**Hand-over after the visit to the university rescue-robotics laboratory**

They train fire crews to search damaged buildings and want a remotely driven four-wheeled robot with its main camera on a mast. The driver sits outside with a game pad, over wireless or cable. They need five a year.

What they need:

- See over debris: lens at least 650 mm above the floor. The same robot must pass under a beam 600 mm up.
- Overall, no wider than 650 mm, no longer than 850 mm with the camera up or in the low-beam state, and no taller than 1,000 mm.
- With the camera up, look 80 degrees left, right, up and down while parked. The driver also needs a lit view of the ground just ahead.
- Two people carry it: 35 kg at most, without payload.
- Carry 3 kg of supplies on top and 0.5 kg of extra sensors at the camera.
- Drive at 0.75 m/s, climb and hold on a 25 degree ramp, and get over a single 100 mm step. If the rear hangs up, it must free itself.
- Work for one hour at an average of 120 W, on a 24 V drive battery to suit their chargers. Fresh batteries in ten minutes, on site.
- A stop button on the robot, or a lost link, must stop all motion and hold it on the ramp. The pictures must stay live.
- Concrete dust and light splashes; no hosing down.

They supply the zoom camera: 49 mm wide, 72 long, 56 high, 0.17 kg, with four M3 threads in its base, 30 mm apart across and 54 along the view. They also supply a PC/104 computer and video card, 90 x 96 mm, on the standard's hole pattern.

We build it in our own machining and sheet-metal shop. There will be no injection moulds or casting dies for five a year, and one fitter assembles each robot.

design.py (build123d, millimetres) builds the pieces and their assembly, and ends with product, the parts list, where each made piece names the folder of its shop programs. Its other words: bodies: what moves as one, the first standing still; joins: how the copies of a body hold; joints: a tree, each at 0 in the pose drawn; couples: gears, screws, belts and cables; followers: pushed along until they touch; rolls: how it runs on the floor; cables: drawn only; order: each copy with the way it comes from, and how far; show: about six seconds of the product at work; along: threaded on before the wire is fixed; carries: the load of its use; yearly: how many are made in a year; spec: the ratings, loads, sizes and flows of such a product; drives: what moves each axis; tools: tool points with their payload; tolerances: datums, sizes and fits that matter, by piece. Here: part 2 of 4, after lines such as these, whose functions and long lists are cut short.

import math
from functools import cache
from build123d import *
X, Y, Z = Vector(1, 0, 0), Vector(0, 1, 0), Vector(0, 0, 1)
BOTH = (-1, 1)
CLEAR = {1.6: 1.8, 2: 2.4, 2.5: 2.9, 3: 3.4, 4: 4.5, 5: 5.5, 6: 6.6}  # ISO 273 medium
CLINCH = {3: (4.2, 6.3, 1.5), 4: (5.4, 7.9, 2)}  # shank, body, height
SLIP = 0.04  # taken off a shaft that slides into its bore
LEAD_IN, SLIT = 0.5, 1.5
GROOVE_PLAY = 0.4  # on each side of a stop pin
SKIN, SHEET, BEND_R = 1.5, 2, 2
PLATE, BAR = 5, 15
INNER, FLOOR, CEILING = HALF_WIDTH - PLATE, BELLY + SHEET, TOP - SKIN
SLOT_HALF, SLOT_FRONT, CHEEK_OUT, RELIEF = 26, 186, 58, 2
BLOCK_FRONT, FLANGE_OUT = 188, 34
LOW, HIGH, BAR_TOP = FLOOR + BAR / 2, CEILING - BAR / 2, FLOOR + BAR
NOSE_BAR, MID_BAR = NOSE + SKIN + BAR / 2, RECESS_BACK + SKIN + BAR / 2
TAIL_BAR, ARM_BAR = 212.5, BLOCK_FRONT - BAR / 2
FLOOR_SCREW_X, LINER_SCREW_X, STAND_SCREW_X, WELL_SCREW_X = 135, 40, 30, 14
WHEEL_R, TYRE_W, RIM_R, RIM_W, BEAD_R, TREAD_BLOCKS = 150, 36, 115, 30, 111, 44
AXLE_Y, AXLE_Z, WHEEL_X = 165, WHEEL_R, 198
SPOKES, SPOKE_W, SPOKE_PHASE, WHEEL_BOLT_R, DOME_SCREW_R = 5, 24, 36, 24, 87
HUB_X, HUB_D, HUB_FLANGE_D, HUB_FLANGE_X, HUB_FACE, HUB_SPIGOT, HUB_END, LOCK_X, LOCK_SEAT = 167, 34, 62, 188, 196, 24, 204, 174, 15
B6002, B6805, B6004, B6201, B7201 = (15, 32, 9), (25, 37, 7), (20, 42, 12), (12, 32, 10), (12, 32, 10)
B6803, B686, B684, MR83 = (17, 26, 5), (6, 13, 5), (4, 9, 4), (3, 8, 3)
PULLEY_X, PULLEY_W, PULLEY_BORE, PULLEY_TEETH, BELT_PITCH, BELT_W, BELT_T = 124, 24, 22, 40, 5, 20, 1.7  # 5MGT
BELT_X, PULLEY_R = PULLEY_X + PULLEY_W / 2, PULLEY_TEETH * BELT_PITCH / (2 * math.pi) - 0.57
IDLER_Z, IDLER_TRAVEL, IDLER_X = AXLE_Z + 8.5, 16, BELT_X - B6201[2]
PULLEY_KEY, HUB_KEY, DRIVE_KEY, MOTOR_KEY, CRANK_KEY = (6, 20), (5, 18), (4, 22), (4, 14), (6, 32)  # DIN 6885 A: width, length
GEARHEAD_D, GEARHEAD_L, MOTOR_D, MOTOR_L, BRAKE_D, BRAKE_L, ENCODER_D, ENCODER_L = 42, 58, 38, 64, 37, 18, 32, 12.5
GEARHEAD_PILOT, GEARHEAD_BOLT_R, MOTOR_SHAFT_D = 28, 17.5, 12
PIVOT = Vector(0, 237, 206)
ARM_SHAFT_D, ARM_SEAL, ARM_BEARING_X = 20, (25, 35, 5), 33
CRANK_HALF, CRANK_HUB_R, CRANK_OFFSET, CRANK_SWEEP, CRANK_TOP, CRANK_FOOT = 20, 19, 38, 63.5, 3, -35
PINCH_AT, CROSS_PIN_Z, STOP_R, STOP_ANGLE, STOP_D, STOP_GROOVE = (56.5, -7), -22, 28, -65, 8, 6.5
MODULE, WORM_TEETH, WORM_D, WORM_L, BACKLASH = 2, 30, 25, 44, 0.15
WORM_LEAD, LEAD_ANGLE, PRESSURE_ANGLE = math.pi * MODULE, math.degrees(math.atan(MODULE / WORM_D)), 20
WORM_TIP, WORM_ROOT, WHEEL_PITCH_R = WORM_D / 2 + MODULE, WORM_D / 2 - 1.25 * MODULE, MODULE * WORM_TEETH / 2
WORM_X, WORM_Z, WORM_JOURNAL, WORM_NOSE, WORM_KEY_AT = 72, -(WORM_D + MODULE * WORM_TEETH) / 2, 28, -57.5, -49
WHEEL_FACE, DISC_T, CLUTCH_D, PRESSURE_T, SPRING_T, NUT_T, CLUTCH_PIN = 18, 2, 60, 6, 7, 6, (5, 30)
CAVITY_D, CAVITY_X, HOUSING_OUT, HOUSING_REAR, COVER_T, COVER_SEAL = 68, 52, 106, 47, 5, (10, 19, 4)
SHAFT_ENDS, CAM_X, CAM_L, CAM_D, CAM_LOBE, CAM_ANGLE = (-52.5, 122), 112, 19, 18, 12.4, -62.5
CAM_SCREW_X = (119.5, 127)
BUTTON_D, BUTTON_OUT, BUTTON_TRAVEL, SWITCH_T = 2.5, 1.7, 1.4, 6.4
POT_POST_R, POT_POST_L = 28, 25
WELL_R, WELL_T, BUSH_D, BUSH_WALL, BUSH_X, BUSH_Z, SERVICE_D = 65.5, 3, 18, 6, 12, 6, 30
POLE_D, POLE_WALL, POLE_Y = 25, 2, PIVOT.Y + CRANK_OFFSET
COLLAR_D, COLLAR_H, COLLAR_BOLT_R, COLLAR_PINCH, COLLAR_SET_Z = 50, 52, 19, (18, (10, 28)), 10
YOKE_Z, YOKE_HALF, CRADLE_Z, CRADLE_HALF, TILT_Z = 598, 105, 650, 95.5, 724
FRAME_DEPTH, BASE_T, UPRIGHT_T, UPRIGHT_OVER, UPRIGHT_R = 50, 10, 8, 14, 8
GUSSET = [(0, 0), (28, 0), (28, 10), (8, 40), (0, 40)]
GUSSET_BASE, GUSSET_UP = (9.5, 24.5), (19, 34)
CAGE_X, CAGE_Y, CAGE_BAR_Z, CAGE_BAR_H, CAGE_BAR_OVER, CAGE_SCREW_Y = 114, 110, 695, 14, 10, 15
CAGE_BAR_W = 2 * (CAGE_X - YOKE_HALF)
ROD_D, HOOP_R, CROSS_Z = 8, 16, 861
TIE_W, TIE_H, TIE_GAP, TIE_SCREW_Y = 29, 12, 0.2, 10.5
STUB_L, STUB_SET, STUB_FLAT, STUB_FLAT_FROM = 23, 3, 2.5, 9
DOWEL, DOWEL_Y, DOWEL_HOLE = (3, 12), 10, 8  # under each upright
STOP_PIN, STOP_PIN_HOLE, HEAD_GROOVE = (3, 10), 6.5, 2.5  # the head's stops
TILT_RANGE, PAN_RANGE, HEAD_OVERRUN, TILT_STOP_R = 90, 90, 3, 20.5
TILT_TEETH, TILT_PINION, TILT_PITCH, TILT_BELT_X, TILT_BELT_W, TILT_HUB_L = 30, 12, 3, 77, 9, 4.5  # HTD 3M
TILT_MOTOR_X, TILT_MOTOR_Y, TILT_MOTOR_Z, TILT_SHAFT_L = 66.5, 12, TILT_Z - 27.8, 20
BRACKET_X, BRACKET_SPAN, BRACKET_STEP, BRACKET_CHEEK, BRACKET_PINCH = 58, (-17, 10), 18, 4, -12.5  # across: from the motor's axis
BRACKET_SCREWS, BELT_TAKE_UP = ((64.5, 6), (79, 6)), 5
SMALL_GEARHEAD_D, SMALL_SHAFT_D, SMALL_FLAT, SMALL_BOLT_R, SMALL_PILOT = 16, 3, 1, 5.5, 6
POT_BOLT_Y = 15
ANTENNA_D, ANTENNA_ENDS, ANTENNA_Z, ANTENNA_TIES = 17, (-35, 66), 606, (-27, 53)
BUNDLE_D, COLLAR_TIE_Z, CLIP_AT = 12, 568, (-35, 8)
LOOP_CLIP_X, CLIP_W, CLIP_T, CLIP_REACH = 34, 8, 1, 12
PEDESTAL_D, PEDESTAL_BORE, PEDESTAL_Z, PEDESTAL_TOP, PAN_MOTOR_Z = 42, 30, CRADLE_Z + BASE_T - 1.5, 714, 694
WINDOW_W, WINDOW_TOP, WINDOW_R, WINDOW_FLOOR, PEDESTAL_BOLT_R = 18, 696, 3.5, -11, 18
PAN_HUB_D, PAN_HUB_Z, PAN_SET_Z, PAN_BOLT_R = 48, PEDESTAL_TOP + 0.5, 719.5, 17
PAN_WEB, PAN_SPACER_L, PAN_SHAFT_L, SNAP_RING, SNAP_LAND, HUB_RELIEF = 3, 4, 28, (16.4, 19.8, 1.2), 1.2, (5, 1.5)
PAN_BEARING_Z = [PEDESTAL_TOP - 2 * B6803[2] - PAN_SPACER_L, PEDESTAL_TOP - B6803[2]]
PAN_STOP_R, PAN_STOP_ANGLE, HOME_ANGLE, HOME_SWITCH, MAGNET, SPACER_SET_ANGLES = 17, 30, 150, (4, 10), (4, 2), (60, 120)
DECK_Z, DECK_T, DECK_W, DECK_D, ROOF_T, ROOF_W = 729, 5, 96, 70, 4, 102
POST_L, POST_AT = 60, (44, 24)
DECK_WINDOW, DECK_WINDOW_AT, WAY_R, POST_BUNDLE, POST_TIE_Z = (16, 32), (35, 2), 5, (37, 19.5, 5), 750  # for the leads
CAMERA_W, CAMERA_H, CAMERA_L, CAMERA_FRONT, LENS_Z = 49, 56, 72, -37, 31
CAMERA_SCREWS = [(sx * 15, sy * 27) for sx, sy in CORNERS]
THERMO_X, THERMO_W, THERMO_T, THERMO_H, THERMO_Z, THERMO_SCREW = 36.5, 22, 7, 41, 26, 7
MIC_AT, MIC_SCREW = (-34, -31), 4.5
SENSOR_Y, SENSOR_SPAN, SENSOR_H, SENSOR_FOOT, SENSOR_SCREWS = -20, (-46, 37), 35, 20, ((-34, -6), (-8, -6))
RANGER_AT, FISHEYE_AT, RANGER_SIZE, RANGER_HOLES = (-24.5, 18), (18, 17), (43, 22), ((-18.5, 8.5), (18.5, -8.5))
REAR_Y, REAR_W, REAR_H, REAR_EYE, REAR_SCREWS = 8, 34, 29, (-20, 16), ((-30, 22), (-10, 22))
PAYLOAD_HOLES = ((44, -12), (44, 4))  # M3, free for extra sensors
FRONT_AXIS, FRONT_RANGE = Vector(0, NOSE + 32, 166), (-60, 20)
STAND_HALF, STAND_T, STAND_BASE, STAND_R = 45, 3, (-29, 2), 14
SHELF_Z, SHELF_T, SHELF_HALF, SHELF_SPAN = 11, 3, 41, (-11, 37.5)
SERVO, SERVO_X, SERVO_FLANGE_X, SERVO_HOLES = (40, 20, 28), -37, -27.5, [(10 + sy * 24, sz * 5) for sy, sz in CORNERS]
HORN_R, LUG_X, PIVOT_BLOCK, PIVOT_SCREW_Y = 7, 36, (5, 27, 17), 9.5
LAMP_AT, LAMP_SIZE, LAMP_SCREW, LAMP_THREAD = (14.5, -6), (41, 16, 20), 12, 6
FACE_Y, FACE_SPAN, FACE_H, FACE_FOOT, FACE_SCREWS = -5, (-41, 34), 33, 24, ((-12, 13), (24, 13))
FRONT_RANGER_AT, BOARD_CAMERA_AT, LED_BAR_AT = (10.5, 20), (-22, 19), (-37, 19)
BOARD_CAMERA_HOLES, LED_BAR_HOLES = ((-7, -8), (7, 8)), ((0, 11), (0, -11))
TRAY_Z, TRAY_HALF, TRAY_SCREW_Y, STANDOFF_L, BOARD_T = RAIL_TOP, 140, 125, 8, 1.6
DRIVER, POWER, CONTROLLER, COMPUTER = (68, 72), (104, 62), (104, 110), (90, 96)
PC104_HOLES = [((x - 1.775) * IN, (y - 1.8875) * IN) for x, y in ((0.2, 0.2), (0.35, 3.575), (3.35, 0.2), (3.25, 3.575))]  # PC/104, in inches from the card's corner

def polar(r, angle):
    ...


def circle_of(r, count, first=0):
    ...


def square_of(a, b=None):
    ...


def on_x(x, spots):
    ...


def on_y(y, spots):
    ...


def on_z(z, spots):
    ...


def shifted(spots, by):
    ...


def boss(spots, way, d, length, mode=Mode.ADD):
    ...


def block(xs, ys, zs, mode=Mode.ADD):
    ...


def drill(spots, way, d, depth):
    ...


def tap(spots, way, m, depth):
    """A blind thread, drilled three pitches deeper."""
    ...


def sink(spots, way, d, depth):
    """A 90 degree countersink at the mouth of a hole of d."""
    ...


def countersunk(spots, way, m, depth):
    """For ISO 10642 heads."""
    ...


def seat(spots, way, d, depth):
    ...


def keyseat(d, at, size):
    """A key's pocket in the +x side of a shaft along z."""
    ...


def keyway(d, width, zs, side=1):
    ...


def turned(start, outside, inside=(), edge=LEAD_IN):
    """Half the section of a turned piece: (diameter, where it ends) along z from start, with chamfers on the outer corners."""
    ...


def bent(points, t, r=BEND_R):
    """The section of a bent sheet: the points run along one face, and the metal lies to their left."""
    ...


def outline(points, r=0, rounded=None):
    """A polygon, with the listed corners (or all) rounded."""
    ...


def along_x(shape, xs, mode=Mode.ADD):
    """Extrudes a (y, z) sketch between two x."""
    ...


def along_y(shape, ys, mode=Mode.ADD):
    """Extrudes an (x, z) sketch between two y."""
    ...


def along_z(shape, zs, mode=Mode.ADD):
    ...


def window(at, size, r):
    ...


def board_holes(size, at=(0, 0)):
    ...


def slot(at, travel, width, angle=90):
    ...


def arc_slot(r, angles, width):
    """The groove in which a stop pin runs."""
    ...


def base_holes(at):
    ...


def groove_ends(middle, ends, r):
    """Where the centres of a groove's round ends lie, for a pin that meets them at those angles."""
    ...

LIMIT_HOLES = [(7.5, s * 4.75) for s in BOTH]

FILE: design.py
def make_switch_cam():
    """It trips the limit switches and couples the potentiometer; the lobe points along +x."""
    with BuildPart() as cam:
        boss([(0, 0, 0)], Z, CAM_D, CAM_L)
        with BuildSketch():
            Circle(CAM_D / 2)
            with Locations((CAM_LOBE - 2, 0)):
                Circle(2)
            Polygon(polar(CAM_D / 2, 45), polar(CAM_D / 2, -45), (CAM_LOBE - 2 + math.sqrt(2), -math.sqrt(2)), (CAM_LOBE - 2 + math.sqrt(2), math.sqrt(2)), align=None)
        extrude(amount=5)
        seat([(0, 0, 0)], Z, COVER_SEAL[0], SHAFT_ENDS[1] - CAM_X + 0.5)
        drill([(0, 0, 0)], Z, 6, CAM_L)
        drill([(-CAM_D / 2, 0, x - CAM_X) for x in CAM_SCREW_X], X, 3, CAM_D / 2)
    return cam.part


def make_pot_plate():
    with BuildPart() as plate:
        with BuildSketch():
            SlotCenterToCenter(2 * POT_POST_R, 14)
            Circle(11)
            Circle(4.6, mode=Mode.SUBTRACT)
            with Locations(*[(s * POT_POST_R, 0) for s in BOTH]):
                Circle(CLEAR[3] / 2, mode=Mode.SUBTRACT)
        extrude(amount=SHEET)
    return plate.part


BUSH_AT = Vector(BUSH_X, -WELL_R - WELL_T, BUSH_Z)


def make_well_liner():
    """It closes the hull in front of the crank."""
    top, foot, rear = HIGH - BAR / 2 - PIVOT.Z, BAR_TOP - PIVOT.Z, TAIL_BAR - BAR / 2 + WELL_T - PIVOT.Y
    front, half = ARM_BAR - BAR / 2 - PIVOT.Y, SLOT_HALF - 0.3
    with BuildPart() as well:
        boss([(-half - WELL_T, 0, 0)], X, 2 * (WELL_R + WELL_T), 2 * (half + WELL_T))
        block((-INNER, INNER), (-2 * WELL_R, rear), (foot, top - 0.3), Mode.INTERSECT)
        block((-half, half), (rear - WELL_T, rear), (foot + 0.3, -WELL_R / 2))
        block((-half, half), (front - WELL_T, front), (top - 8, top + BAR - 2))
        drill([(-half, 0, 0)], X, 2 * WELL_R, 2 * half)
        for s in BOTH:
            block((s * half, s * INNER), (BLOCK_FRONT - PIVOT.Y - 0.3, 0), (foot, top), Mode.SUBTRACT)
        drill([(s * WELL_SCREW_X, front, HIGH - PIVOT.Z) for s in BOTH], -Y, CLEAR[3], WELL_T)
        boss([BUSH_AT], Y, BUSH_D + 6, BUSH_WALL)
        drill([BUSH_AT], Y, BUSH_D, BUSH_WALL)  # for the harness, above the sweep of the crank's foot
    return well.part


# ---------------------------------------------------------------- pole, yoke and cage
def make_pole():
    """Of polished tube, h9, so that the crank and the collar close on it."""
    with BuildPart() as pole:
        with BuildSketch():
            Circle(POLE_D / 2)
            Circle(POLE_D / 2 - POLE_WALL, mode=Mode.SUBTRACT)
        extrude(amount=YOKE_Z - PIVOT.Z - CRANK_FOOT)
        chamfer(pole.edges().filter_by(GeomType.CIRCLE).group_by(SortBy.RADIUS)[-1], LEAD_IN)
        drill([(POLE_D, 0, CROSS_PIN_Z - CRANK_FOOT)], -X, 6, 2 * POLE_D)
    return pole.part


COLLAR_BOLTS = circle_of(COLLAR_BOLT_R, 4, 45)
PINCH_SEAT = 8


def make_collar():
    y, heights = COLLAR_PINCH
    with BuildPart() as collar:
        revolve(turned(0, [(COLLAR_D, COLLAR_H)], [(POLE_D, COLLAR_H)]), Axis.Z)
        block((-SLIT / 2, SLIT / 2), (0, COLLAR_D), (0, COLLAR_H), Mode.SUBTRACT)
        drill([(PINCH_SEAT, y, z) for z in heights], X, 8, COLLAR_D)
        drill([(0, y, z) for z in heights], X, CLEAR[4], PINCH_SEAT)
        tap([(0, y, z) for z in heights], -X, 4, 9.5)
        drill([(0, -COLLAR_D / 2, COLLAR_SET_Z)], Y, 4, COLLAR_D / 2)
        tap(on_z(COLLAR_H, COLLAR_BOLTS), -Z, 4, 11.5)
    return collar.part


def base_dowels(half):
    return on_z(BASE_T, square_of(half - UPRIGHT_T / 2, DOWEL_Y))


def frame_base(half):
    """Origin on the underside."""
    block((-half, half), (-FRAME_DEPTH / 2, FRAME_DEPTH / 2), (0, BASE_T))
    for sy in BOTH:
        tap([(sx * (half - x), sy * FRAME_DEPTH / 2, BASE_T / 2) for sx in BOTH for x in GUSSET_BASE], -Y * sy, 3, 7)
    drill(base_dowels(half), -Z, DOWEL[0], BASE_T)


def make_yoke_base():
    with BuildPart() as base:
        frame_base(YOKE_HALF)
        for s in BOTH:
            along_z(window((s * 62, 0), (60, 26), 7), (0, BASE_T - 3), Mode.SUBTRACT)
        drill(on_z(BASE_T, COLLAR_BOLTS), -Z, CLEAR[4], BASE_T)
        drill(on_z(BASE_T, COLLAR_BOLTS), -Z, 8, 4.4)
    return base.part


PEDESTAL_BOLTS = [polar(PEDESTAL_BOLT_R, a) for a in (30, 150, 210, 330)]
LOOP_CLIP_SCREW = Vector(LOOP_CLIP_X + CLIP_REACH, FRAME_DEPTH / 2, BASE_T / 2)


def make_cradle_base():
    with BuildPart() as base:
        frame_base(CRADLE_HALF)
        for x, length in ((-56, 56), (42, 28)):
            along_z(window((x, 0), (length, 26), 7), (0, BASE_T - 3), Mode.SUBTRACT)
        drill([(0, 0, BASE_T)], -Z, PEDESTAL_D, CRADLE_Z + BASE_T - PEDESTAL_Z)
        drill([(0, 0, 0)], Z, 20, BASE_T)
        drill(on_z(0, PEDESTAL_BOLTS), Z, CLEAR[3], BASE_T)
        drill(on_z(0, PEDESTAL_BOLTS), Z, 6.5, 3.5)
        for at in BRACKET_SCREWS:  # the bracket slides back in them to tension the belt
            along_z(slot(at, BELT_TAKE_UP, CLEAR[4]), (0, BASE_T), Mode.SUBTRACT)
            along_z(slot(at, BELT_TAKE_UP, 8), (0, 4.4), Mode.SUBTRACT)
        tap([LOOP_CLIP_SCREW], -Y, 3, 7)
    return base.part


UPRIGHT_DOWELS = [(UPRIGHT_T / 2, s * DOWEL_Y, 0) for s in BOTH]
TILT_STOP_AT = Vector(0, 0, TILT_Z - TILT_STOP_R - CRADLE_Z - BASE_T)


def upright(height):
    """Origin on its foot, in the face that has the seat; height: up to the tilt axis."""
    half, top = FRAME_DEPTH / 2, height + UPRIGHT_OVER
    along_x(outline([(-half, 0), (half, 0), (half, top), (-half, top)], UPRIGHT_R, (2, 3)), (0, UPRIGHT_T))
    seat([(0, 0, height)], X, B686[1], B686[2])
    drill([(0, 0, height)], X, 10.5, UPRIGHT_T)
    drill(UPRIGHT_DOWELS, Z, DOWEL[0], DOWEL_HOLE)
    for s in BOTH:
        tap([(UPRIGHT_T / 2, s * half, z - BASE_T) for z in GUSSET_UP], -Y * s, 3, 7)
        drill([(STUB_SET, s * half, height)], -Y * s, CLEAR[3], 10)
        drill([(STUB_SET, s * half, height)], -Y * s, 3, half)


def make_yoke_upright():
    foot = YOKE_Z + BASE_T
    with BuildPart() as post:
        upright(TILT_Z - foot)
        drill([(0, s * CAGE_SCREW_Y, CAGE_BAR_Z + CAGE_BAR_H / 2 - foot) for s in BOTH], X, 4, UPRIGHT_T)
        drill([(0, s * POT_BOLT_Y, TILT_Z - 6 - foot) for s in BOTH], X, 2.5, UPRIGHT_T)
        ends = groove_ends(-90, [s * (TILT_RANGE + HEAD_OVERRUN) for s in BOTH], TILT_STOP_R)
        along_x(Pos(0, TILT_Z - foot) * arc_slot(TILT_STOP_R, ends, STOP_PIN[0] + 2 * GROOVE_PLAY), (0, HEAD_GROOVE), Mode.SUBTRACT)  # for the cradle's stop pin
    return post.part


def make_cradle_upright():
    with BuildPart() as post:
        upright(TILT_Z - CRADLE_Z - BASE_T)
        drill([TILT_STOP_AT], X, STOP_PIN[0], UPRIGHT_T)
    return post.part


GUSSET_HOLES = [(x, BASE_T / 2) for x in GUSSET_BASE] + [(UPRIGHT_T / 2, z) for z in GUSSET_UP]


def make_gusset():
    with BuildPart() as gusset:
        along_z(outline(GUSSET, 1), (-SHEET / 2, SHEET / 2))
        drill(on_z(SHEET / 2, GUSSET_HOLES), -Z, CLEAR[3], SHEET)
    return gusset.part


def make_cage_bar():
    """Origin on the underside."""
    end, half = CAGE_Y + CAGE_BAR_OVER, CAGE_BAR_W / 2
    with BuildPart() as bar:
        block((-half, half), (-end, end), (0, CAGE_BAR_H))
        for s in BOTH:
            along_z(window((0, s * 62), (CAGE_BAR_W - 6, 76), 5), (0, CAGE_BAR_H - 3), Mode.SUBTRACT)
            drill([(half, s * CAGE_Y, CAGE_BAR_H / 2)], -X, 4, half)
        seat([(0, s * CAGE_Y, CAGE_BAR_H) for s in BOTH], -Z, ROD_D, CAGE_BAR_H)
        drill([(half, s * CAGE_SCREW_Y, CAGE_BAR_H / 2) for s in BOTH], -X, CLEAR[4], CAGE_BAR_W)
        drill([(half, s * CAGE_SCREW_Y, CAGE_BAR_H / 2) for s in BOTH], -X, 8, 4.5)
    return bar.part


HOOP_HALF, HOOP_ANGLE = math.hypot(CAGE_X, CAGE_Y), math.degrees(math.atan2(CAGE_Y, CAGE_X))
HOOP_HEIGHTS = [CROSS_Z - CAGE_BAR_Z + s * ROD_D / 2 for s in BOTH]


def hoop(height):
    with BuildPart() as rod:
        with BuildLine(Plane.XZ):
            FilletPolyline((-HOOP_HALF, 0), (-HOOP_HALF, height), (HOOP_HALF, height), (HOOP_HALF, 0), radius=HOOP_R)
        with BuildSketch():
            with Locations((-HOOP_HALF, 0)):
                Circle(ROD_D / 2)
        sweep()
    return rod.part


def make_lower_hoop():
    return hoop(HOOP_HEIGHTS[0])


def make_upper_hoop():
    return hoop(HOOP_HEIGHTS[1])


def make_cross_tie():
    """Half of the block in which the hoops cross; origin where they touch."""
    with BuildPart() as tie:
        block((-TIE_W / 2, TIE_W / 2), (-TIE_W / 2, TIE_W / 2), (TIE_GAP, TIE_GAP + TIE_H))
        with BuildSketch():
            Rectangle(2 * TIE_W, ROD_D + 0.2, rotation=HOOP_ANGLE)
        extrude(amount=ROD_D, mode=Mode.SUBTRACT)
        drill([(0, -TIE_SCREW_Y, TIE_GAP + TIE_H)], -Z, CLEAR[3], TIE_H)
        drill([(0, -TIE_SCREW_Y, TIE_GAP + TIE_H)], -Z, 6, 3)
        drill([(0, TIE_SCREW_Y, TIE_GAP + TIE_H)], -Z, 3, TIE_H)
    return tie.part


def make_tilt_stub():
    """Its head is locked in one upright, its journal runs in the other; origin at the head's mouth."""
    gap = YOKE_HALF - UPRIGHT_T - CRADLE_HALF
    with BuildPart() as stub:
        revolve(turned(-B686[2], [(B686[1] - SLIP, 0), (8, gap), (B686[0], gap + B686[2]), (B686[0] - SLIP, gap + STUB_L)], edge=0.3), Axis.Z)
        block((STUB_FLAT, B686[0]), (-B686[0], B686[0]), (STUB_FLAT_FROM, gap + STUB_L), Mode.SUBTRACT)  # drives the potentiometer, or holds the pulley
    return stub.part


BRACKET_AXIS = TILT_MOTOR_Z - CRADLE_Z - BASE_T
BRACKET_END, BRACKET_TOP = CRADLE_HALF - UPRIGHT_T, BRACKET_AXIS + 11
TILT_BEARING_X, TILT_PINCH = BRACKET_END - BRACKET_CHEEK, Vector((BRACKET_X + TILT_MOTOR_X) / 2, BRACKET_PINCH, BRACKET_TOP - 3)


def make_tilt_bracket():
    """A fork that slides along the cradle's upright: one cheek clamps the gearhead, the other carries its shaft's end. Origin on the base, under the motor's axis."""
    with BuildPart() as bracket:
        block((BRACKET_X, BRACKET_END), BRACKET_SPAN, (0, BRACKET_STEP))
        block((BRACKET_X, TILT_MOTOR_X), BRACKET_SPAN, (0, BRACKET_TOP))
        block((TILT_BEARING_X, BRACKET_END), BRACKET_SPAN, (0, BRACKET_AXIS + 7))
        seat([(BRACKET_X, 0, BRACKET_AXIS)], X, SMALL_GEARHEAD_D, TILT_MOTOR_X - BRACKET_X)
        seat([(TILT_BEARING_X, 0, BRACKET_AXIS)], X, MR83[1], MR83[2])
        drill([(TILT_BEARING_X, 0, BRACKET_AXIS)], X, 6.5, BRACKET_CHEEK)
        block((BRACKET_X, TILT_MOTOR_X), (BRACKET_SPAN[0], 0), (BRACKET_AXIS - SLIT / 2, BRACKET_AXIS + SLIT / 2), Mode.SUBTRACT)
        drill([TILT_PINCH], Z, 6, BRACKET_TOP)
        drill([TILT_PINCH], -Z, CLEAR[3], TILT_PINCH.Z - BRACKET_AXIS)
        tap([(TILT_PINCH.X, TILT_PINCH.Y, BRACKET_AXIS)], -Z, 3, 9)
        tap(on_z(0, shifted(BRACKET_SCREWS, (0, -TILT_MOTOR_Y))), Z, 4, 9)
    return bracket.part


# ---------------------------------------------------------------- pan head
PAN_STOP_AT, HOME_AT = polar(PAN_STOP_R, PAN_STOP_ANGLE), polar(PAN_STOP_R, HOME_ANGLE)
SPACER_SET_Z, HOME_LEAD_Z = PAN_BEARING_Z[1] - PAN_SPACER_L / 2, PEDESTAL_TOP - HOME_SWITCH[1] - 2
SNAP_GROOVE = [PAN_BEARING_Z[0] - PAN_HUB_Z - z for z in (SNAP_RING[2] + 0.1, 0)]


def make_pedestal():
    height, web, floor = (z - PEDESTAL_Z for z in (PEDESTAL_TOP, PAN_MOTOR_Z, PAN_BEARING_Z[0]))
    top = WINDOW_TOP - PEDESTAL_Z
    with BuildPart() as pedestal:
        revolve(turned(0, [(PEDESTAL_D - 0.1, height)]), Axis.Z)
        seat([(0, 0, 0)], Z, PEDESTAL_BORE, web)
        seat([(0, 0, height)], -Z, B6803[1], height - floor)
        drill([(0, 0, web + PAN_WEB)], Z, 23, height)
        drill([(0, 0, web)], Z, SMALL_PILOT, PAN_WEB)
        along_y(window((0, top / 2 - 2), (WINDOW_W, top + 4), WINDOW_R), (-PEDESTAL_D, WINDOW_FLOOR), Mode.SUBTRACT)  # round corners
        countersunk([(s * SMALL_BOLT_R, 0, web + PAN_WEB) for s in BOTH], -Z, 2, PAN_WEB)
        tap(on_z(0, PEDESTAL_BOLTS), Z, 3, 8)
        for angle in SPACER_SET_ANGLES:
            drill([(0, 0, SPACER_SET_Z - PEDESTAL_Z)], Vector(polar(1, angle)), 3, PEDESTAL_D)
        drill([(*PAN_STOP_AT, height)], -Z, STOP_PIN[0], STOP_PIN[1])
        drill([(*HOME_AT, height)], -Z, HOME_SWITCH[0], HOME_SWITCH[1] + 4.5)  # for the home switch and its lead
        drill([(*HOME_AT, HOME_LEAD_Z - PEDESTAL_Z)], Vector(polar(1, HOME_ANGLE)), 3.2, PEDESTAL_D)
    return pedestal.part


def pan_hub_blank():
    """Origin on the flange's underside. The bore is relieved, so that the motor's shaft only turns the hub."""
    height, shoulder, end = DECK_Z - PAN_HUB_Z, PEDESTAL_TOP - PAN_HUB_Z, PAN_BEARING_Z[0] - SNAP_RING[2] - SNAP_LAND - PAN_HUB_Z
    with BuildPart() as blank:
        revolve(turned(end, [(B6803[0], shoulder), (19.8, 0), (PAN_HUB_D, height)]), Axis.Z)
        drill([(0, 0, height)], -Z, SMALL_SHAFT_D, height - end)
        drill([(0, 0, end)], Z, HUB_RELIEF[0], HUB_RELIEF[1] - end)
    return blank.part


def make_pan_hub():
    height, set_z = DECK_Z - PAN_HUB_Z, PAN_SET_Z - PAN_HUB_Z
    ends = groove_ends(PAN_STOP_ANGLE, [s * (PAN_RANGE + HEAD_OVERRUN) for s in BOTH], PAN_STOP_R)
    with BuildPart() as hub:
        add(pan_hub_blank())
        add(ring(SNAP_RING[0], B6803[0], SNAP_GROOVE[1] - SNAP_GROOVE[0], SNAP_GROOVE[0]), mode=Mode.SUBTRACT)
        along_z(arc_slot(PAN_STOP_R, ends, STOP_PIN[0] + 2 * GROOVE_PLAY), (0, HEAD_GROOVE), Mode.SUBTRACT)  # for the pedestal's stop pin
        drill([(*HOME_AT, 0)], Z, MAGNET[0] + 0.1, MAGNET[1])
        drill([(0, -PAN_HUB_D / 2, set_z)], Y, CLEAR[3], 15)
        drill([(0, -PAN_HUB_D / 2, set_z)], Y, 3, PAN_HUB_D / 2)
        tap(on_z(height, circle_of(PAN_BOLT_R, 4, 45)), -Z, 3, 8)
    return hub.part


def make_pan_spacer():
    """Between the outer rings; two set screws bear on it and keep the bearings in the pedestal."""
    with BuildPart() as spacer:
        revolve(turned(0, [(B6803[1] - SLIP, PAN_SPACER_L)], [(21, PAN_SPACER_L)], 0.3), Axis.Z)
    return spacer.part


THERMO_Y = (THERMO_T - DECK_D) / 2
THERMO_SCREWS = [(THERMO_X + s * THERMO_SCREW, THERMO_Y) for s in BOTH]
MIC_SCREWS = [(MIC_AT[0] + s * MIC_SCREW, MIC_AT[1]) for s in BOTH]


def make_camera_deck():
    with BuildPart() as deck:
        along_z(window((0, 0), (DECK_W, DECK_D), 1), (0, DECK_T))
        countersunk(on_z(DECK_T, circle_of(PAN_BOLT_R, 4, 45)), -Z, 3, DECK_T)
        drill(on_z(0, square_of(*POST_AT) + CAMERA_SCREWS + THERMO_SCREWS + MIC_SCREWS), Z, CLEAR[3], DECK_T)
        along_z(window(DECK_WINDOW_AT, DECK_WINDOW, WAY_R), (0, DECK_T), Mode.SUBTRACT)
    return deck.part


def make_camera_roof():
    with BuildPart() as roof:
        along_z(window((0, 0), (ROOF_W, DECK_D), 1), (0, ROOF_T))
        countersunk(on_z(ROOF_T, square_of(*POST_AT)), -Z, 3, ROOF_T)
        drill(on_z(0, SENSOR_SCREWS + REAR_SCREWS + PAYLOAD_HOLES), Z, 3, ROOF_T)
        along_z(window((20, 16), (30, 22), 5), (0, ROOF_T), Mode.SUBTRACT)  # for the leads
    return roof.part


def make_thermopile_block():
    with BuildPart() as holder:
        block((-THERMO_W / 2, THERMO_W / 2), (-THERMO_T / 2, THERMO_T / 2), (0, THERMO_H))
        seat([(0, -THERMO_T / 2, THERMO_Z)], Y, 9, THERMO_T)
        tap([(s * THERMO_SCREW, 0, 0) for s in BOTH], Z, 3, 6)
    return holder.part


def make_sensor_plate():
    """Origin on the roof."""
    with BuildPart() as plate:
        along_x(bent([(SENSOR_Y, SENSOR_H), (SENSOR_Y, 0), (SENSOR_Y + SENSOR_FOOT, 0)], SHEET), SENSOR_SPAN)
        drill(on_y(SENSOR_Y, [FISHEYE_AT]), Y, 12.2, SHEET)  # M12 lens thread
        drill(on_y(SENSOR_Y, shifted(RANGER_HOLES, RANGER_AT)), Y, 2, SHEET)
        drill(on_y(SENSOR_Y, [RANGER_AT]), Y, 8, SHEET)  # for the lead
        drill(on_z(0, SENSOR_SCREWS), Z, CLEAR[3], SHEET)
    return plate.part


def make_rear_camera_bracket():
    with BuildPart() as bracket:
        along_x(bent([(REAR_Y, REAR_H), (REAR_Y, 0), (REAR_Y + SENSOR_FOOT, 0)], SHEET), (REAR_EYE[0] - REAR_W / 2, REAR_EYE[0] + REAR_W / 2))
        drill(on_y(REAR_Y, [REAR_EYE]), Y, 12.2, SHEET)
        drill(on_z(0, REAR_SCREWS), Z, CLEAR[3], SHEET)
    return bracket.part


# ---------------------------------------------------------------- front camera
HORN_SCREWS = [(0, s * HORN_R) for s in BOTH]
PIVOT_SCREWS = [(s * PIVOT_SCREW_Y, 0) for s in BOTH]
LAMP_SCREWS = [(LAMP_AT[0] + s * LAMP_SCREW, LAMP_AT[1] - 2) for s in BOTH]
FACE_THREADS = shifted(RANGER_HOLES, FRONT_RANGER_AT) + shifted(BOARD_CAMERA_HOLES, BOARD_CAMERA_AT) + shifted(LED_BAR_HOLES, LED_BAR_AT)
FACE_Z = SHELF_Z + SHELF_T

def make_front_stand():
    foot, (front, back) = BAR_TOP - FRONT_AXIS.Z, STAND_BASE
    side = [(front, foot), (back, foot), (back, foot + 14), (STAND_R, -10), (STAND_R, STAND_R - 3), (-STAND_R, STAND_R - 3), (-STAND_R, -10), (front, foot + 14)]
    with BuildPart() as stand:
        along_y(bent([(-STAND_HALF, STAND_R), (-STAND_HALF, foot), (STAND_HALF, foot), (STAND_HALF, STAND_R)], STAND_T, STAND_T + 1), (front, STAND_R))
        along_x(outline(side, 3, (4, 5)), (-STAND_HALF, STAND_HALF), Mode.INTERSECT)
        drill([(-STAND_HALF, 0, 0)], X, 6, 2 * STAND_HALF)
        drill(on_x(-STAND_HALF, HORN_SCREWS), X, CLEAR[2], STAND_T)
        drill(on_x(STAND_HALF, PIVOT_SCREWS), -X, 3, STAND_T)
        drill([(s * STAND_SCREW_X, NOSE_BAR - FRONT_AXIS.Y, foot) for s in BOTH], Z, CLEAR[3], STAND_T)
    return stand.part


def make_front_carrier():
    posts = [(10 + s * (SERVO[0] / 2 + 0.3), 10 + s * (SERVO[0] / 2 + 7.5)) for s in BOTH]
    with BuildPart() as carrier:
        block((-SHELF_HALF, SHELF_HALF), (posts[0][1], SHELF_SPAN[1]), (SHELF_Z, FACE_Z))
        along_z(outline([(SERVO_FLANGE_X + 7, posts[0][1]), (SERVO_FLANGE_X + 7, SHELF_SPAN[0]), (SHELF_HALF, SHELF_SPAN[0]), (SHELF_HALF, posts[0][1])], 4.5, (1,)), (SHELF_Z, FACE_Z), Mode.SUBTRACT)
        for ys in posts:
            block((SERVO_FLANGE_X, SERVO_FLANGE_X + 7), ys, (-9, SHELF_Z))
        block((LUG_X, SHELF_HALF), (-6, 6), (-6, SHELF_Z))
        drill(on_x(SERVO_FLANGE_X, SERVO_HOLES), X, 3, 7)
        drill([(SHELF_HALF, 0, 0)], -X, B684[0], SHELF_HALF - LUG_X)
        countersunk(on_z(FACE_Z, LAMP_SCREWS), -Z, 2, SHELF_T)
        drill(on_z(FACE_Z, FACE_SCREWS), -Z, 3, SHELF_T)
    return carrier.part


def make_pivot_block():
    t, length, height = PIVOT_BLOCK
    with BuildPart() as holder:
        block((0, t), (-length / 2, length / 2), (-height / 2, height / 2))
        seat([(0, 0, 0)], X, B684[1], B684[2])
        drill([(0, 0, 0)], X, 6.5, B684[2] + 1)
        drill(on_x(0, PIVOT_SCREWS), X, CLEAR[3], t)
    return holder.part


def make_front_plate():
    """Origin on the carrier's shelf."""
    with BuildPart() as plate:
        along_x(bent([(FACE_Y, FACE_H), (FACE_Y, 0), (FACE_Y + FACE_FOOT, 0)], SHEET), FACE_SPAN)
        drill(on_y(FACE_Y, FACE_THREADS), Y, 2, SHEET)
        drill(on_y(FACE_Y, [BOARD_CAMERA_AT, LED_BAR_AT]), Y, 4, SHEET)  # for the leads
        drill(on_z(0, FACE_SCREWS), Z, CLEAR[3], SHEET)
    return plate.part


# ---------------------------------------------------------------- boards
def board(size):
    with BuildPart() as bare:
        along_z(window((0, 0), size, 2), (0, BOARD_T))
        drill(on_z(0, board_holes(size)), Z, 3.2, BOARD_T)
    return bare.part


def make_motor_driver():
    return board(DRIVER)


def make_power_board():
    return board(POWER)


def make_controller_board():
    return board(CONTROLLER)


# ---------------------------------------------------------------- bought parts
HEADS = {"ISO4762": {2: (3.8, 2), 2.5: (4.5, 2.5), 3: (5.5, 3), 4: (7, 4), 5: (8.5, 5), 6: (10, 6)},
         "ISO7380": {2.5: (4.7, 1.4), 3: (5.7, 1.65), 4: (7.6, 2.2), 5: (9.5, 2.75), 6: (10.5, 3.3)}}
ORIGIN = [(0, 0, 0)]


@cache
def screw(size):
    standard, thread = size.split()
    m, length = map(float, thread[1:].split("x"))
    top = 0
    with BuildPart() as bolt:
        boss(ORIGIN, -Z, m, length)
        if standard == "ISO10642":
            Cone(m / 2, 1.12 * m, 0.62 * m, align=(Align.CENTER, Align.CENTER, Align.MAX))
        elif standard in HEADS:
            d, top = HEADS[standard][m]
            boss(ORIGIN, Z, d, top)
            fillet(bolt.edges().sort_by(Axis.Z)[-1], top * (0.8 if standard == "ISO7380" else 0.1))
        with BuildSketch(Plane.XY.offset(top)):
            RegularPolygon(m * {"ISO4017": 5 / 6, "ISO4762": 0.4}.get(standard, 0.28), 6, major_radius=False)
        if standard == "ISO4017":
            extrude(amount=2 * m / 3)
        else:
            extrude(amount=-0.4 * m, mode=Mode.SUBTRACT)
    return bolt.part


def ring(bore, outside, length, start=0):
    with BuildPart() as part:
        boss([(0, 0, start)], Z, outside, length)
        if bore:
            drill([(0, 0, start)], Z, bore, length)
    return part.part


def inner_ring(size):
    return ring(size[0], size[0] + 0.32 * (size[1] - size[0]), size[2])


def outer_ring(size):
    return ring(size[0] + 0.32 * (size[1] - size[0]) + 0.6, size[1], size[2])


def lip_seal(size):
    bore, outside, width = size
    with BuildPart() as seal:
        add(ring(*size))
        add(ring(bore + 2.5, outside - 2.5, width - 1.5), mode=Mode.SUBTRACT)
    return seal.part


def key(size):
    """Along z, from its seat toward +x."""
    with BuildPart() as part:
        with BuildSketch(Plane((0, 0, 0), x_dir=Z, z_dir=X)):
            SlotOverall(size[1], size[0])
        extrude(amount=size[0])
    return part.part


def clinch_nut(m):
    shank, body, height = CLINCH[m]
    with BuildPart() as nut:
        add(ring(m, body, height))
        add(ring(m, shank, 0.9, -0.9))
    return nut.part


def hex_nut(bore, flats, height):
    with BuildPart() as nut:
        with BuildSketch():
            RegularPolygon(flats / 2, 6, major_radius=False)
            Circle(bore / 2, mode=Mode.SUBTRACT)
        extrude(amount=height)
    return nut.part


def hex_post(length):
    """M3, male below and female above."""
    with BuildPart() as post:
        with BuildSketch():
            RegularPolygon(2.5, 6, major_radius=False)
        extrude(amount=length)
        boss(ORIGIN, -Z, 3, 6)
        drill([(0, 0, length)], -Z, 3, 7)
    return post.part


def make_camera_post():
    with BuildPart() as post:
        boss(ORIGIN, Z, 6, POST_L)
        drill(ORIGIN, Z, 3, 8)
        drill([(0, 0, POST_L)], -Z, 3, 8)
    return post.part


def half_gap(r):
    return (WORM_LEAD / 2 + BACKLASH) / 2 + (r - WORM_D / 2) * math.tan(math.radians(PRESSURE_ANGLE))


def make_worm():
    """Single start, right hand; a groove lies on the +x side at z = 0."""
    tip, root, end = WORM_TIP, WORM_ROOT, WORM_JOURNAL + B7201[2]
    with BuildPart() as groove:
        with BuildLine():
            Helix(WORM_LEAD, WORM_LEAD, WORM_D / 2)
        with BuildSketch(Plane.XZ):
            Polygon(*[(r, s * half_gap(r)) for r, s in ((root, -1), (tip + 0.3, -1), (tip + 0.3, 1), (root, 1))], align=None)
        sweep(is_frenet=True)
    with BuildPart() as worm:
        revolve(turned(WORM_NOSE, [(B7201[0] - SLIP, -end), (B7201[0], -WORM_JOURNAL), (17, WORM_JOURNAL), (B7201[0], end)]), Axis.Z)
        boss([(0, 0, -WORM_L / 2)], Z, 2 * tip, WORM_L)
        chamfer([e for e in worm.edges().filter_by(GeomType.CIRCLE) if e.radius > root], tip - root + 0.5)  # the thread runs out blunt
        keyseat(B7201[0], WORM_KEY_AT, MOTOR_KEY)
        for turn in range(-4, 4):
            add(Pos(0, 0, turn * WORM_LEAD) * groove.part, mode=Mode.SUBTRACT)
    return worm.part


def make_worm_wheel():
    """Throated: its rim and its teeth wrap round the worm. A tooth points along +x in the middle plane."""
    pitch, centres = WHEEL_PITCH_R, 10 - WORM_Z
    base, root, rim = pitch * math.cos(math.radians(PRESSURE_ANGLE)), pitch - 1.25 * MODULE, pitch + 1.5 * MODULE
    involute = lambda r: math.degrees(math.tan(a := math.acos(min(base / r, 1))) - a)
    half = lambda r: 90 / WORM_TEETH + math.degrees(BACKLASH / 2 / pitch) - involute(pitch) + involute(r)
    with BuildPart() as gap:
        with BuildSketch():
            with BuildLine():
                flanks = [ThreePointArc(*[Vector(polar(r, s * half(r))) - X * centres for r in (base, pitch, rim)]) for s in BOTH]
                Polyline(flanks[0] @ 0, *[Vector(polar(root, s * half(base))) - X * centres for s in BOTH], flanks[1] @ 0)
                Line(flanks[0] @ 1, flanks[1] @ 1)
            make_face()
        revolve(axis=Axis.Y)
    with BuildPart() as wheel:
        revolve(turned(-WHEEL_FACE / 2, [(2 * rim, WHEEL_FACE / 2)], [(ARM_SHAFT_D, WHEEL_FACE / 2)]), Axis.Z)
        Torus(-WORM_Z, WORM_D / 2 - MODULE, mode=Mode.SUBTRACT)
        with PolarLocations(centres, WORM_TEETH, 180 / WORM_TEETH):
            add(Rot(-LEAD_ANGLE, 0, 0) * gap.part, mode=Mode.SUBTRACT)
    return wheel.part


def make_locknut():  # KM4
    with BuildPart() as nut:
        revolve(turned(0, [(26, 1), (32, NUT_T)], [(ARM_SHAFT_D, NUT_T)]), Axis.Z)
        with PolarLocations(16, 4):
            Box(4, 4, 4 * NUT_T, mode=Mode.SUBTRACT)
    return nut.part


def make_disc_springs():  # three of DIN 2093 A40, nested; the nut is set so that the greased clutch slips at 80 N m
    with BuildPart() as springs:
        with BuildSketch(Plane.XZ):
            Polygon((10.2, 0.4), (19, 0), (20, 0), (20, SPRING_T - 0.4), (13, SPRING_T), (10.2, SPRING_T), align=None)
        revolve(axis=Axis.Z)
    return springs.part


def make_tyre():
    half, shoulder = TYRE_W / 2, WHEEL_R - 13
    with BuildPart() as notch:
        with BuildSketch(Plane.XZ):
            Polygon((WHEEL_R + 1, 2.5), (WHEEL_R - 3.5, 2.5), (WHEEL_R - 5.5, 9), (WHEEL_R - 11, half - 3.5), (shoulder - 3, half + 1), (WHEEL_R + 1, half + 1), align=None)
        revolve(axis=Axis.Z, revolution_arc=0.42 * 360 / TREAD_BLOCKS)
    with BuildPart() as tyre:
        with BuildSketch(Plane.XZ):
            with BuildLine():
                Polyline((RIM_R, RIM_W / 2 - 2), (BEAD_R, RIM_W / 2 - 2), (BEAD_R, 2 - RIM_W / 2), (RIM_R, 2 - RIM_W / 2))
                for s in BOTH:
                    Line((RIM_R, s * (RIM_W / 2 - 2)), (RIM_R + 0.5, s * RIM_W / 2))
                    ThreePointArc((RIM_R + 0.5, s * RIM_W / 2), (WHEEL_R - 21, s * half), (shoulder + 3, s * (half - 2)))
                ThreePointArc((shoulder + 3, 2 - half), (WHEEL_R, 0), (shoulder + 3, half - 2))
            make_face()
        revolve(axis=Axis.Z)
        with PolarLocations(0, TREAD_BLOCKS):
            add([Rot(0, 0, 1) * notch.part, Rot(0, 0, 1 + 180 / TREAD_BLOCKS) * notch.part.mirror(Plane.XY)], mode=Mode.SUBTRACT)
    return tyre.part


def make_wheel():
    half, web, inside = RIM_W / 2, (HUB_FACE - WHEEL_X, HUB_END - WHEEL_X), BEAD_R - 4
    with BuildPart() as spoke:
        block((HUB_FLANGE_D / 2 - 6, inside + 1), (-SPOKE_W / 2, SPOKE_W / 2), (web[1] - 4, web[1]))
        for s in BOTH:
            along_y(outline([(HUB_FLANGE_D / 2 - 4, web[0]), (HUB_FLANGE_D / 2 + 2, web[0]), (inside + 1, 1 - half), (inside + 1, web[1]), (HUB_FLANGE_D / 2 - 4, web[1])]), (s * SPOKE_W / 2, s * (SPOKE_W / 2 - 3)))
        boss([(DOME_SCREW_R, 0, web[1])], Z, 14, half - web[1])
        drill([(DOME_SCREW_R, 0, half)], -Z, CLEAR[4], RIM_W)
    with BuildPart() as wheel:
        with BuildSketch(Plane.XZ):
            side = [(inside, 4), (inside + 2, half), (RIM_R, half), (RIM_R, half - 2), (BEAD_R, half - 2)]
            Polygon(*side, *[(r, -z) for r, z in side[::-1]], align=None)
        revolve(axis=Axis.Z)
        boss([(0, 0, web[0])], Z, HUB_FLANGE_D + 4, web[1] - web[0])
        with PolarLocations(0, SPOKES, SPOKE_PHASE):
            add(spoke.part)
        drill([(0, 0, half)], -Z, HUB_SPIGOT, RIM_W)
        drill(on_z(half, circle_of(WHEEL_BOLT_R, SPOKES)), -Z, CLEAR[5], RIM_W)
    return wheel.part


def toothed(radius, teeth, groove, zs):
    with BuildSketch() as rim:
        Circle(radius)
        with PolarLocations(radius - groove / 6, teeth, 180 / teeth):
            Circle(groove / 2, mode=Mode.SUBTRACT)
    along_z(rim.sketch, zs)


def make_pulley():
    with BuildPart() as pulley:
        toothed(PULLEY_R, PULLEY_TEETH, 3.2, (1, PULLEY_W - 1))
        boss([(0, 0, 0), (0, 0, PULLEY_W - 1)], Z, 2 * PULLEY_R + 5, 1)
        drill(ORIGIN, Z, PULLEY_BORE, PULLEY_W)
        keyway(PULLEY_BORE, PULLEY_KEY[0], (0, PULLEY_W))
        drill([(0, 0, PULLEY_W / 2)], X, 5, PULLEY_R + 1)
    return pulley.part


def make_drive_belt():
    """Round both pulleys and under the idler; origin midway between the axles."""
    lift, apart = IDLER_Z - AXLE_Z, PULLEY_R + BELT_T + B6201[1] / 2
    leave = math.degrees(math.acos(apart / math.hypot(AXLE_Y, lift)) + math.atan2(lift, AXLE_Y))
    with BuildPart() as belt:
        with BuildSketch(Plane.YZ):
            for r, mode in ((PULLEY_R + BELT_T, Mode.ADD), (PULLEY_R, Mode.SUBTRACT)):
                (y, z), (u, v) = polar(r, leave), polar(apart - r, leave)
                with BuildLine():
                    Line((-AXLE_Y, -r), (AXLE_Y, -r))
                    ThreePointArc((-u, lift - v), (0, lift - apart + r), (u, lift - v))
                    for s in BOTH:
                        ThreePointArc((s * AXLE_Y, -r), (s * (AXLE_Y + r), 0), (s * (AXLE_Y - y), z))
                        Line((s * (AXLE_Y - y), z), (s * u, lift - v))
                make_face(mode=mode)
        extrude(amount=BELT_W / 2, both=True)
    return belt.part


def make_gearmotor(encoder=0):
    """encoder: the length of the encoder behind the brake."""
    end = -GEARHEAD_L - MOTOR_L
    steps = [*[(ENCODER_D, end - BRAKE_L)] * bool(encoder), (BRAKE_D, end), (MOTOR_D, -GEARHEAD_L), (GEARHEAD_D, 0), (GEARHEAD_PILOT - SLIP, 2)]
    with BuildPart() as case:
        revolve(turned(end - BRAKE_L - encoder, steps), Axis.Z)
        drill([(0, 0, 2)], -Z, MOTOR_SHAFT_D + 0.1, 12)
        drill([(0, 0, -6.95)], -Z, 24.1, 3.1)  # round the planet carrier
        drill(on_z(0, circle_of(GEARHEAD_BOLT_R, 4)), -Z, 4, 10)
    return case.part


def make_gearmotor_shaft(length, key_at, key_size):
    with BuildPart() as shaft:
        revolve(turned(-10, [(24, -7), (MOTOR_SHAFT_D, length)]), Axis.Z)
        keyseat(MOTOR_SHAFT_D, key_at, key_size)
    return shaft.part


def make_pan_gearmotor():
    with BuildPart() as case:
        revolve(turned(-61, [(10, -53), (13, -24), (SMALL_GEARHEAD_D, 0), (SMALL_PILOT - SLIP, 1.5)], edge=0.3), Axis.Z)
        drill([(0, 0, 1.5)], -Z, SMALL_SHAFT_D + 0.05, 6.5)
        drill([(s * SMALL_BOLT_R, 0, 0) for s in BOTH], -Z, 2, 4)
    return case.part


def make_tilt_gearmotor():
    """Three stages of 25, then a motor of 17 x 19 with the encoder in its end cap; it ends just beside the pedestal."""
    with BuildPart() as case:
        revolve(turned(-44, [(17, -25), (SMALL_GEARHEAD_D - SLIP / 2, 0)], edge=0.3), Axis.Z)
        drill(ORIGIN, -Z, SMALL_SHAFT_D + 0.05, 5)
    return case.part


def make_motor_plug():
    """On the tilt motor's side, toward the nose."""
    with BuildPart() as plug:
        block((0, 13), (-3, 3), (-31, -20))
        drill([(0, 0, -44)], Z, 17, 44)
    return plug.part


def make_small_shaft(length, flat):
    """flat: from where to where the set screw's flat runs."""
    with BuildPart() as shaft:
        boss([(0, 0, -5)], Z, SMALL_SHAFT_D, length + 5)
        block((SMALL_FLAT, SMALL_SHAFT_D), (-SMALL_SHAFT_D, SMALL_SHAFT_D), flat, Mode.SUBTRACT)
    return shaft.part


def tilt_radius(teeth):
    return teeth * TILT_PITCH / (2 * math.pi) - 0.38


TILT_SET_AT = TILT_BELT_W / 2 + 1 + TILT_HUB_L / 2


def tilt_pulley(teeth, bore, hub):
    half = TILT_BELT_W / 2 + 1
    with BuildPart() as pulley:
        toothed(tilt_radius(teeth), teeth, 1.8, (0.5 - half, half - 0.5))
        boss([(0, 0, -half), (0, 0, half - 0.5)], Z, 2 * tilt_radius(teeth) + 4, 0.5)
        boss([(0, 0, half)], Z, hub, TILT_HUB_L)
        drill([(0, 0, -half)], Z, bore, 2 * half + TILT_HUB_L)
        drill([(0, 0, TILT_SET_AT)], X, 3, hub)
    return pulley.part


def make_snap_ring():
    with BuildPart() as clip:
        add(ring(*SNAP_RING))
        block((-1, 1), (0, SNAP_RING[1]), (0, SNAP_RING[2]), Mode.SUBTRACT)
    return clip.part


def make_p_clip():
    """Origin under its screw; the bundle runs along y."""
    middle = (-CLIP_REACH, -CLIP_W / 2, BUNDLE_D / 2 + CLIP_T)
    with BuildPart() as clip:
        block((-CLIP_REACH, 4), (-CLIP_W / 2, CLIP_W / 2), (0, 2 * CLIP_T))
        boss([middle], Y, BUNDLE_D + 2 * CLIP_T, CLIP_W)
        drill([middle], Y, BUNDLE_D, CLIP_W)
        drill(ORIGIN, Z, CLEAR[3], 2 * CLIP_T)
    return clip.part


def band(shapes, t, width):
    """A belt or tie drawn tight round circles (x, y, r)."""
    with BuildPart() as loop:
        with BuildSketch():
            for grow, mode in ((t, Mode.ADD), (0, Mode.SUBTRACT)):
                leave = [math.degrees(math.atan2(b[1] - a[1], b[0] - a[0]) - math.acos((a[2] - b[2]) / math.dist(a[:2], b[:2]))) for a, b in zip(shapes, shapes[1:] + shapes[:1])]
                with BuildLine():
                    arcs = [CenterArc(c[:2], c[2] + grow, start, (end - start) % 360) for c, start, end in zip(shapes, leave[-1:] + leave, leave)]
                    for a, b in zip(arcs, arcs[1:] + arcs[:1]):
                        Line(a @ 1, b @ 0)
                make_face(mode=mode)
        extrude(amount=width / 2, both=True)
    return loop.part


def make_limit_switch():
    with BuildPart() as switch:
        block((0, 10), (-10, 10), (0, SWITCH_T))
        drill([(0, 0, SWITCH_T / 2)], X, BUTTON_D + 0.1, 1)
        drill([(1, 0, SWITCH_T / 2)], X, 4.1, 1 + BUTTON_TRAVEL)
        drill(on_z(0, LIMIT_HOLES), Z, CLEAR[2], SWITCH_T)
    return switch.part


def make_limit_button():
    with BuildPart() as button:
        boss([(1, 0, SWITCH_T / 2)], -X, BUTTON_D, 1 + BUTTON_OUT)
        fillet(button.edges().sort_by(Axis.X)[0], 1)
        boss([(1, 0, SWITCH_T / 2)], X, 4, 1)
    return button.part


def make_arm_pot():
    with BuildPart() as pot:
        revolve(turned(-6, [(9, 0), (22, 13)]), Axis.Z)
        drill([(0, 0, -6)], Z, 6.05, 10)
    return pot.part


def make_tilt_pot():
    with BuildPart() as pot:
        with BuildSketch():
            with Locations((0, -6)):
                SlotCenterToCenter(2 * POT_BOLT_Y, 6)
        extrude(amount=2)
        revolve(turned(0, [(22, 12)], edge=1), Axis.Z)
        drill(ORIGIN, Z, 10.05, 12)
        drill([(0, 0, 4.95)], Z, 16.1, 2.1)  # round the wiper disc
        drill([(s * POT_BOLT_Y, -6, 0) for s in BOTH], Z, CLEAR[2.5], 2)
    return pot.part


def make_tilt_pot_rotor():
    with BuildPart() as rotor:
        revolve(turned(0.5, [(10, 5), (16, 7), (10, 13.5)], [(B686[0], 13.5)], 0), Axis.Z)
        block((STUB_FLAT + SLIP / 2, 4), (-2, 2), (0.5, 13.5))
    return rotor.part


def make_zoom_camera():
    with BuildPart() as camera:
        block((-CAMERA_W / 2, CAMERA_W / 2), (CAMERA_FRONT, CAMERA_FRONT + CAMERA_L), (0, CAMERA_H))
        chamfer(camera.edges().filter_by(Axis.Y), 5)
        boss([(0, CAMERA_FRONT, LENS_Z)], -Y, 44, 4)
        drill([(0, CAMERA_FRONT - 4, LENS_Z)], Y, 26, 6)
        sink([(0, CAMERA_FRONT - 4, LENS_Z)], Y, 26, 2.5)
        drill([(0, CAMERA_FRONT + 2, LENS_Z)], -Y, 28, 1.8)
        drill(on_z(0, CAMERA_SCREWS), Z, 3, 6)
    return camera.part


def lens_glass(d, rim, crown):
    with BuildPart() as glass:
        with BuildSketch(Plane.XZ):
            with BuildLine():
                Polyline((0, rim + crown), (0, 0), (d / 2, 0), (d / 2, rim))
                TangentArc((0, rim + crown), (d / 2, rim), tangent=(1, 0))
            make_face()
        revolve(axis=Axis.Z)
    return glass.part


def make_fisheye_lens():
    with BuildPart() as lens:
        revolve(turned(-SHEET - 5, [(12, 4), (23, 10)]), Axis.Z)
        drill([(0, 0, 10)], -Z, 19, 2)
    return lens.part


def make_fisheye_camera():
    with BuildPart() as camera:
        along_z(window((0, 0), (22, 22), 2), (-14, 0))
        drill(ORIGIN, -Z, 12, 7)
    return camera.part


def small_board(size, holes):
    """It stands on two spacers of its own, 3 high in all."""
    along_z(window((0, 0), size, 0.8), (1.4, 3))
    boss(on_z(0, holes), Z, 4, 1.4)
    drill(on_z(0, holes), Z, 2.2, 3)


def make_ranger():
    with BuildPart() as ranger:
        small_board(RANGER_SIZE, RANGER_HOLES)
    return ranger.part


def make_transducer():
    with BuildPart() as can:
        revolve(turned(0, [(16, 11)], edge=1), Axis.Z)
        drill([(0, 0, 11)], -Z, 10.5, 2)
    return can.part


def make_board_camera():
    with BuildPart() as camera:
        small_board((19, 22), BOARD_CAMERA_HOLES)
        boss([(0, 0, 3)], Z, 13, 3)
        with Locations((0, 0, 6)):
            Cone(5, 2.5, 3, align=(Align.CENTER, Align.CENTER, Align.MIN))
        drill([(0, 0, 9)], -Z, 2.5, 1)
    return camera.part


def make_led_bar():
    with BuildPart() as bar:
        small_board((8, 27), LED_BAR_HOLES)
        with Locations(*[(0, y, 3) for y in (-6, 0, 6)]):
            add(lens_glass(5, 3, 2.2))
    return bar.part


def make_lamp():
    with BuildPart() as lamp:
        along_y(window((0, -LAMP_SIZE[2] / 2), LAMP_SIZE[::2], 1), (-LAMP_SIZE[1] / 2, LAMP_SIZE[1] / 2))
        drill(on_z(0, shifted(LAMP_SCREWS, [-v for v in LAMP_AT])), -Z, 2, LAMP_THREAD)
    return lamp.part


def make_servo():
    """Origin on the output's axis."""
    with BuildPart() as case:
        along_x(window((10, 0), SERVO[:2], 1.5), (SERVO_X, SERVO_X + SERVO[2]))
        along_x(window((10, 0), (54, 18), 1.5), (SERVO_FLANGE_X - 2.5, SERVO_FLANGE_X))
        drill(on_x(SERVO_FLANGE_X, SERVO_HOLES), -X, CLEAR[3], 2.5)
        drill([(SERVO_X, 0, 0)], X, 6.05, 5)
    return case.part


def make_servo_horn():
    face = STAND_T - STAND_HALF
    with BuildPart() as horn:
        boss([(face, 0, 0)], X, 20, 2.5)
        boss([(face, 0, 0)], X, 6, SERVO_X + 5 - face)
        drill(on_x(face, HORN_SCREWS), X, 2, 2.5)
    return horn.part


def make_microphone():
    with BuildPart() as body:
        along_y(window((0, 12), (16, 24), 2), (-4, 4))
        boss([(0, 0, 24)], Z, 5, 3)
        drill([(s * MIC_SCREW, 0, 0) for s in BOTH], Z, 3, 6)
    return body.part


def make_windscreen():
    with BuildPart() as foam:
        boss([(0, 3, 32)], -Y, 14, 15)
        fillet(foam.edges().filter_by(GeomType.CIRCLE).sort_by(Axis.Y)[0], 5)
        drill([(0, 0, 24)], Z, 5, 3)
    return foam.part


def make_antenna():
    with BuildPart() as stick:
        boss(ORIGIN, Z, ANTENNA_D, ANTENNA_ENDS[1] - ANTENNA_ENDS[0])
        fillet(stick.edges().filter_by(GeomType.CIRCLE), 3)
    return stick.part


def make_pole_plug():
    with BuildPart() as plug:
        revolve(turned(-1.5, [(POLE_D - 0.5, 0), (POLE_D - 2 * POLE_WALL + SLIP, 8)]), Axis.Z)
        drill(ORIGIN, Z, POLE_D - 8, 8)
    return plug.part


def make_cable_clip():
    with BuildPart() as clip:
        block((-3, 3), (-6, 6), (0, 1.2))
        along_x(window((0, 5), (7, 10), 2), (-3, 3))
        drill([(-3, 0, 5)], X, 4.5, 6)
    return clip.part


def case(size, r=3):
    with BuildPart() as box:
        along_z(window((0, 0), size[:2], r), (0, size[2]))
    return box.part


def screwed_case(size, studs=0):
    """A unit with two M4 threads in its base, and terminals on top."""
    with BuildPart() as unit:
        add(case(size))
        drill(on_z(0, base_holes((0, 0))), Z, 4, 8)
        if studs:
            boss([((k - (studs - 1) / 2) * size[0] / (studs + 0.5), 0, size[2]) for k in range(studs)], Z, 7, 4)
    return unit.part


def stack_board(parts):
    with BuildPart() as card:
        along_z(window((0, 0), COMPUTER, 2), (0, BOARD_T))
        drill(on_z(0, PC104_HOLES), Z, 3.2, BOARD_T)
        for at, size in parts:
            along_z(window(at, size[:2], 0.5), (BOARD_T, BOARD_T + size[2]))
    return card.part


def panel_part(d, depth, front):
    """z = 0 is the panel's outer face."""
    with BuildPart() as part:
        revolve(turned(-depth, [(d - 1.5, -10), (d, 0), *front]), Axis.Z)
    return part.part


def grommet(hole, bore, wall, lip=2):
    with BuildPart() as rubber:
        revolve(turned(-1.5, [(hole + 4, 0), (hole, wall), (hole + 2 * lip, wall + 1.5)], [(bore, wall + 1.5)] if bore else ()), Axis.Z)
    return rubber.part


def edge_grommet(size, wall):
    with BuildPart() as rubber:
        for grow, zs, mode in ((1.5, (-1, 0), Mode.ADD), (0, (0, wall), Mode.ADD), (1.5, (wall, wall + 1), Mode.ADD), (-1, (-1, wall + 1), Mode.SUBTRACT)):
            along_z(window((0, 0), [v + 2 * grow for v in size], WAY_R + grow), zs, mode)
    return rubber.part
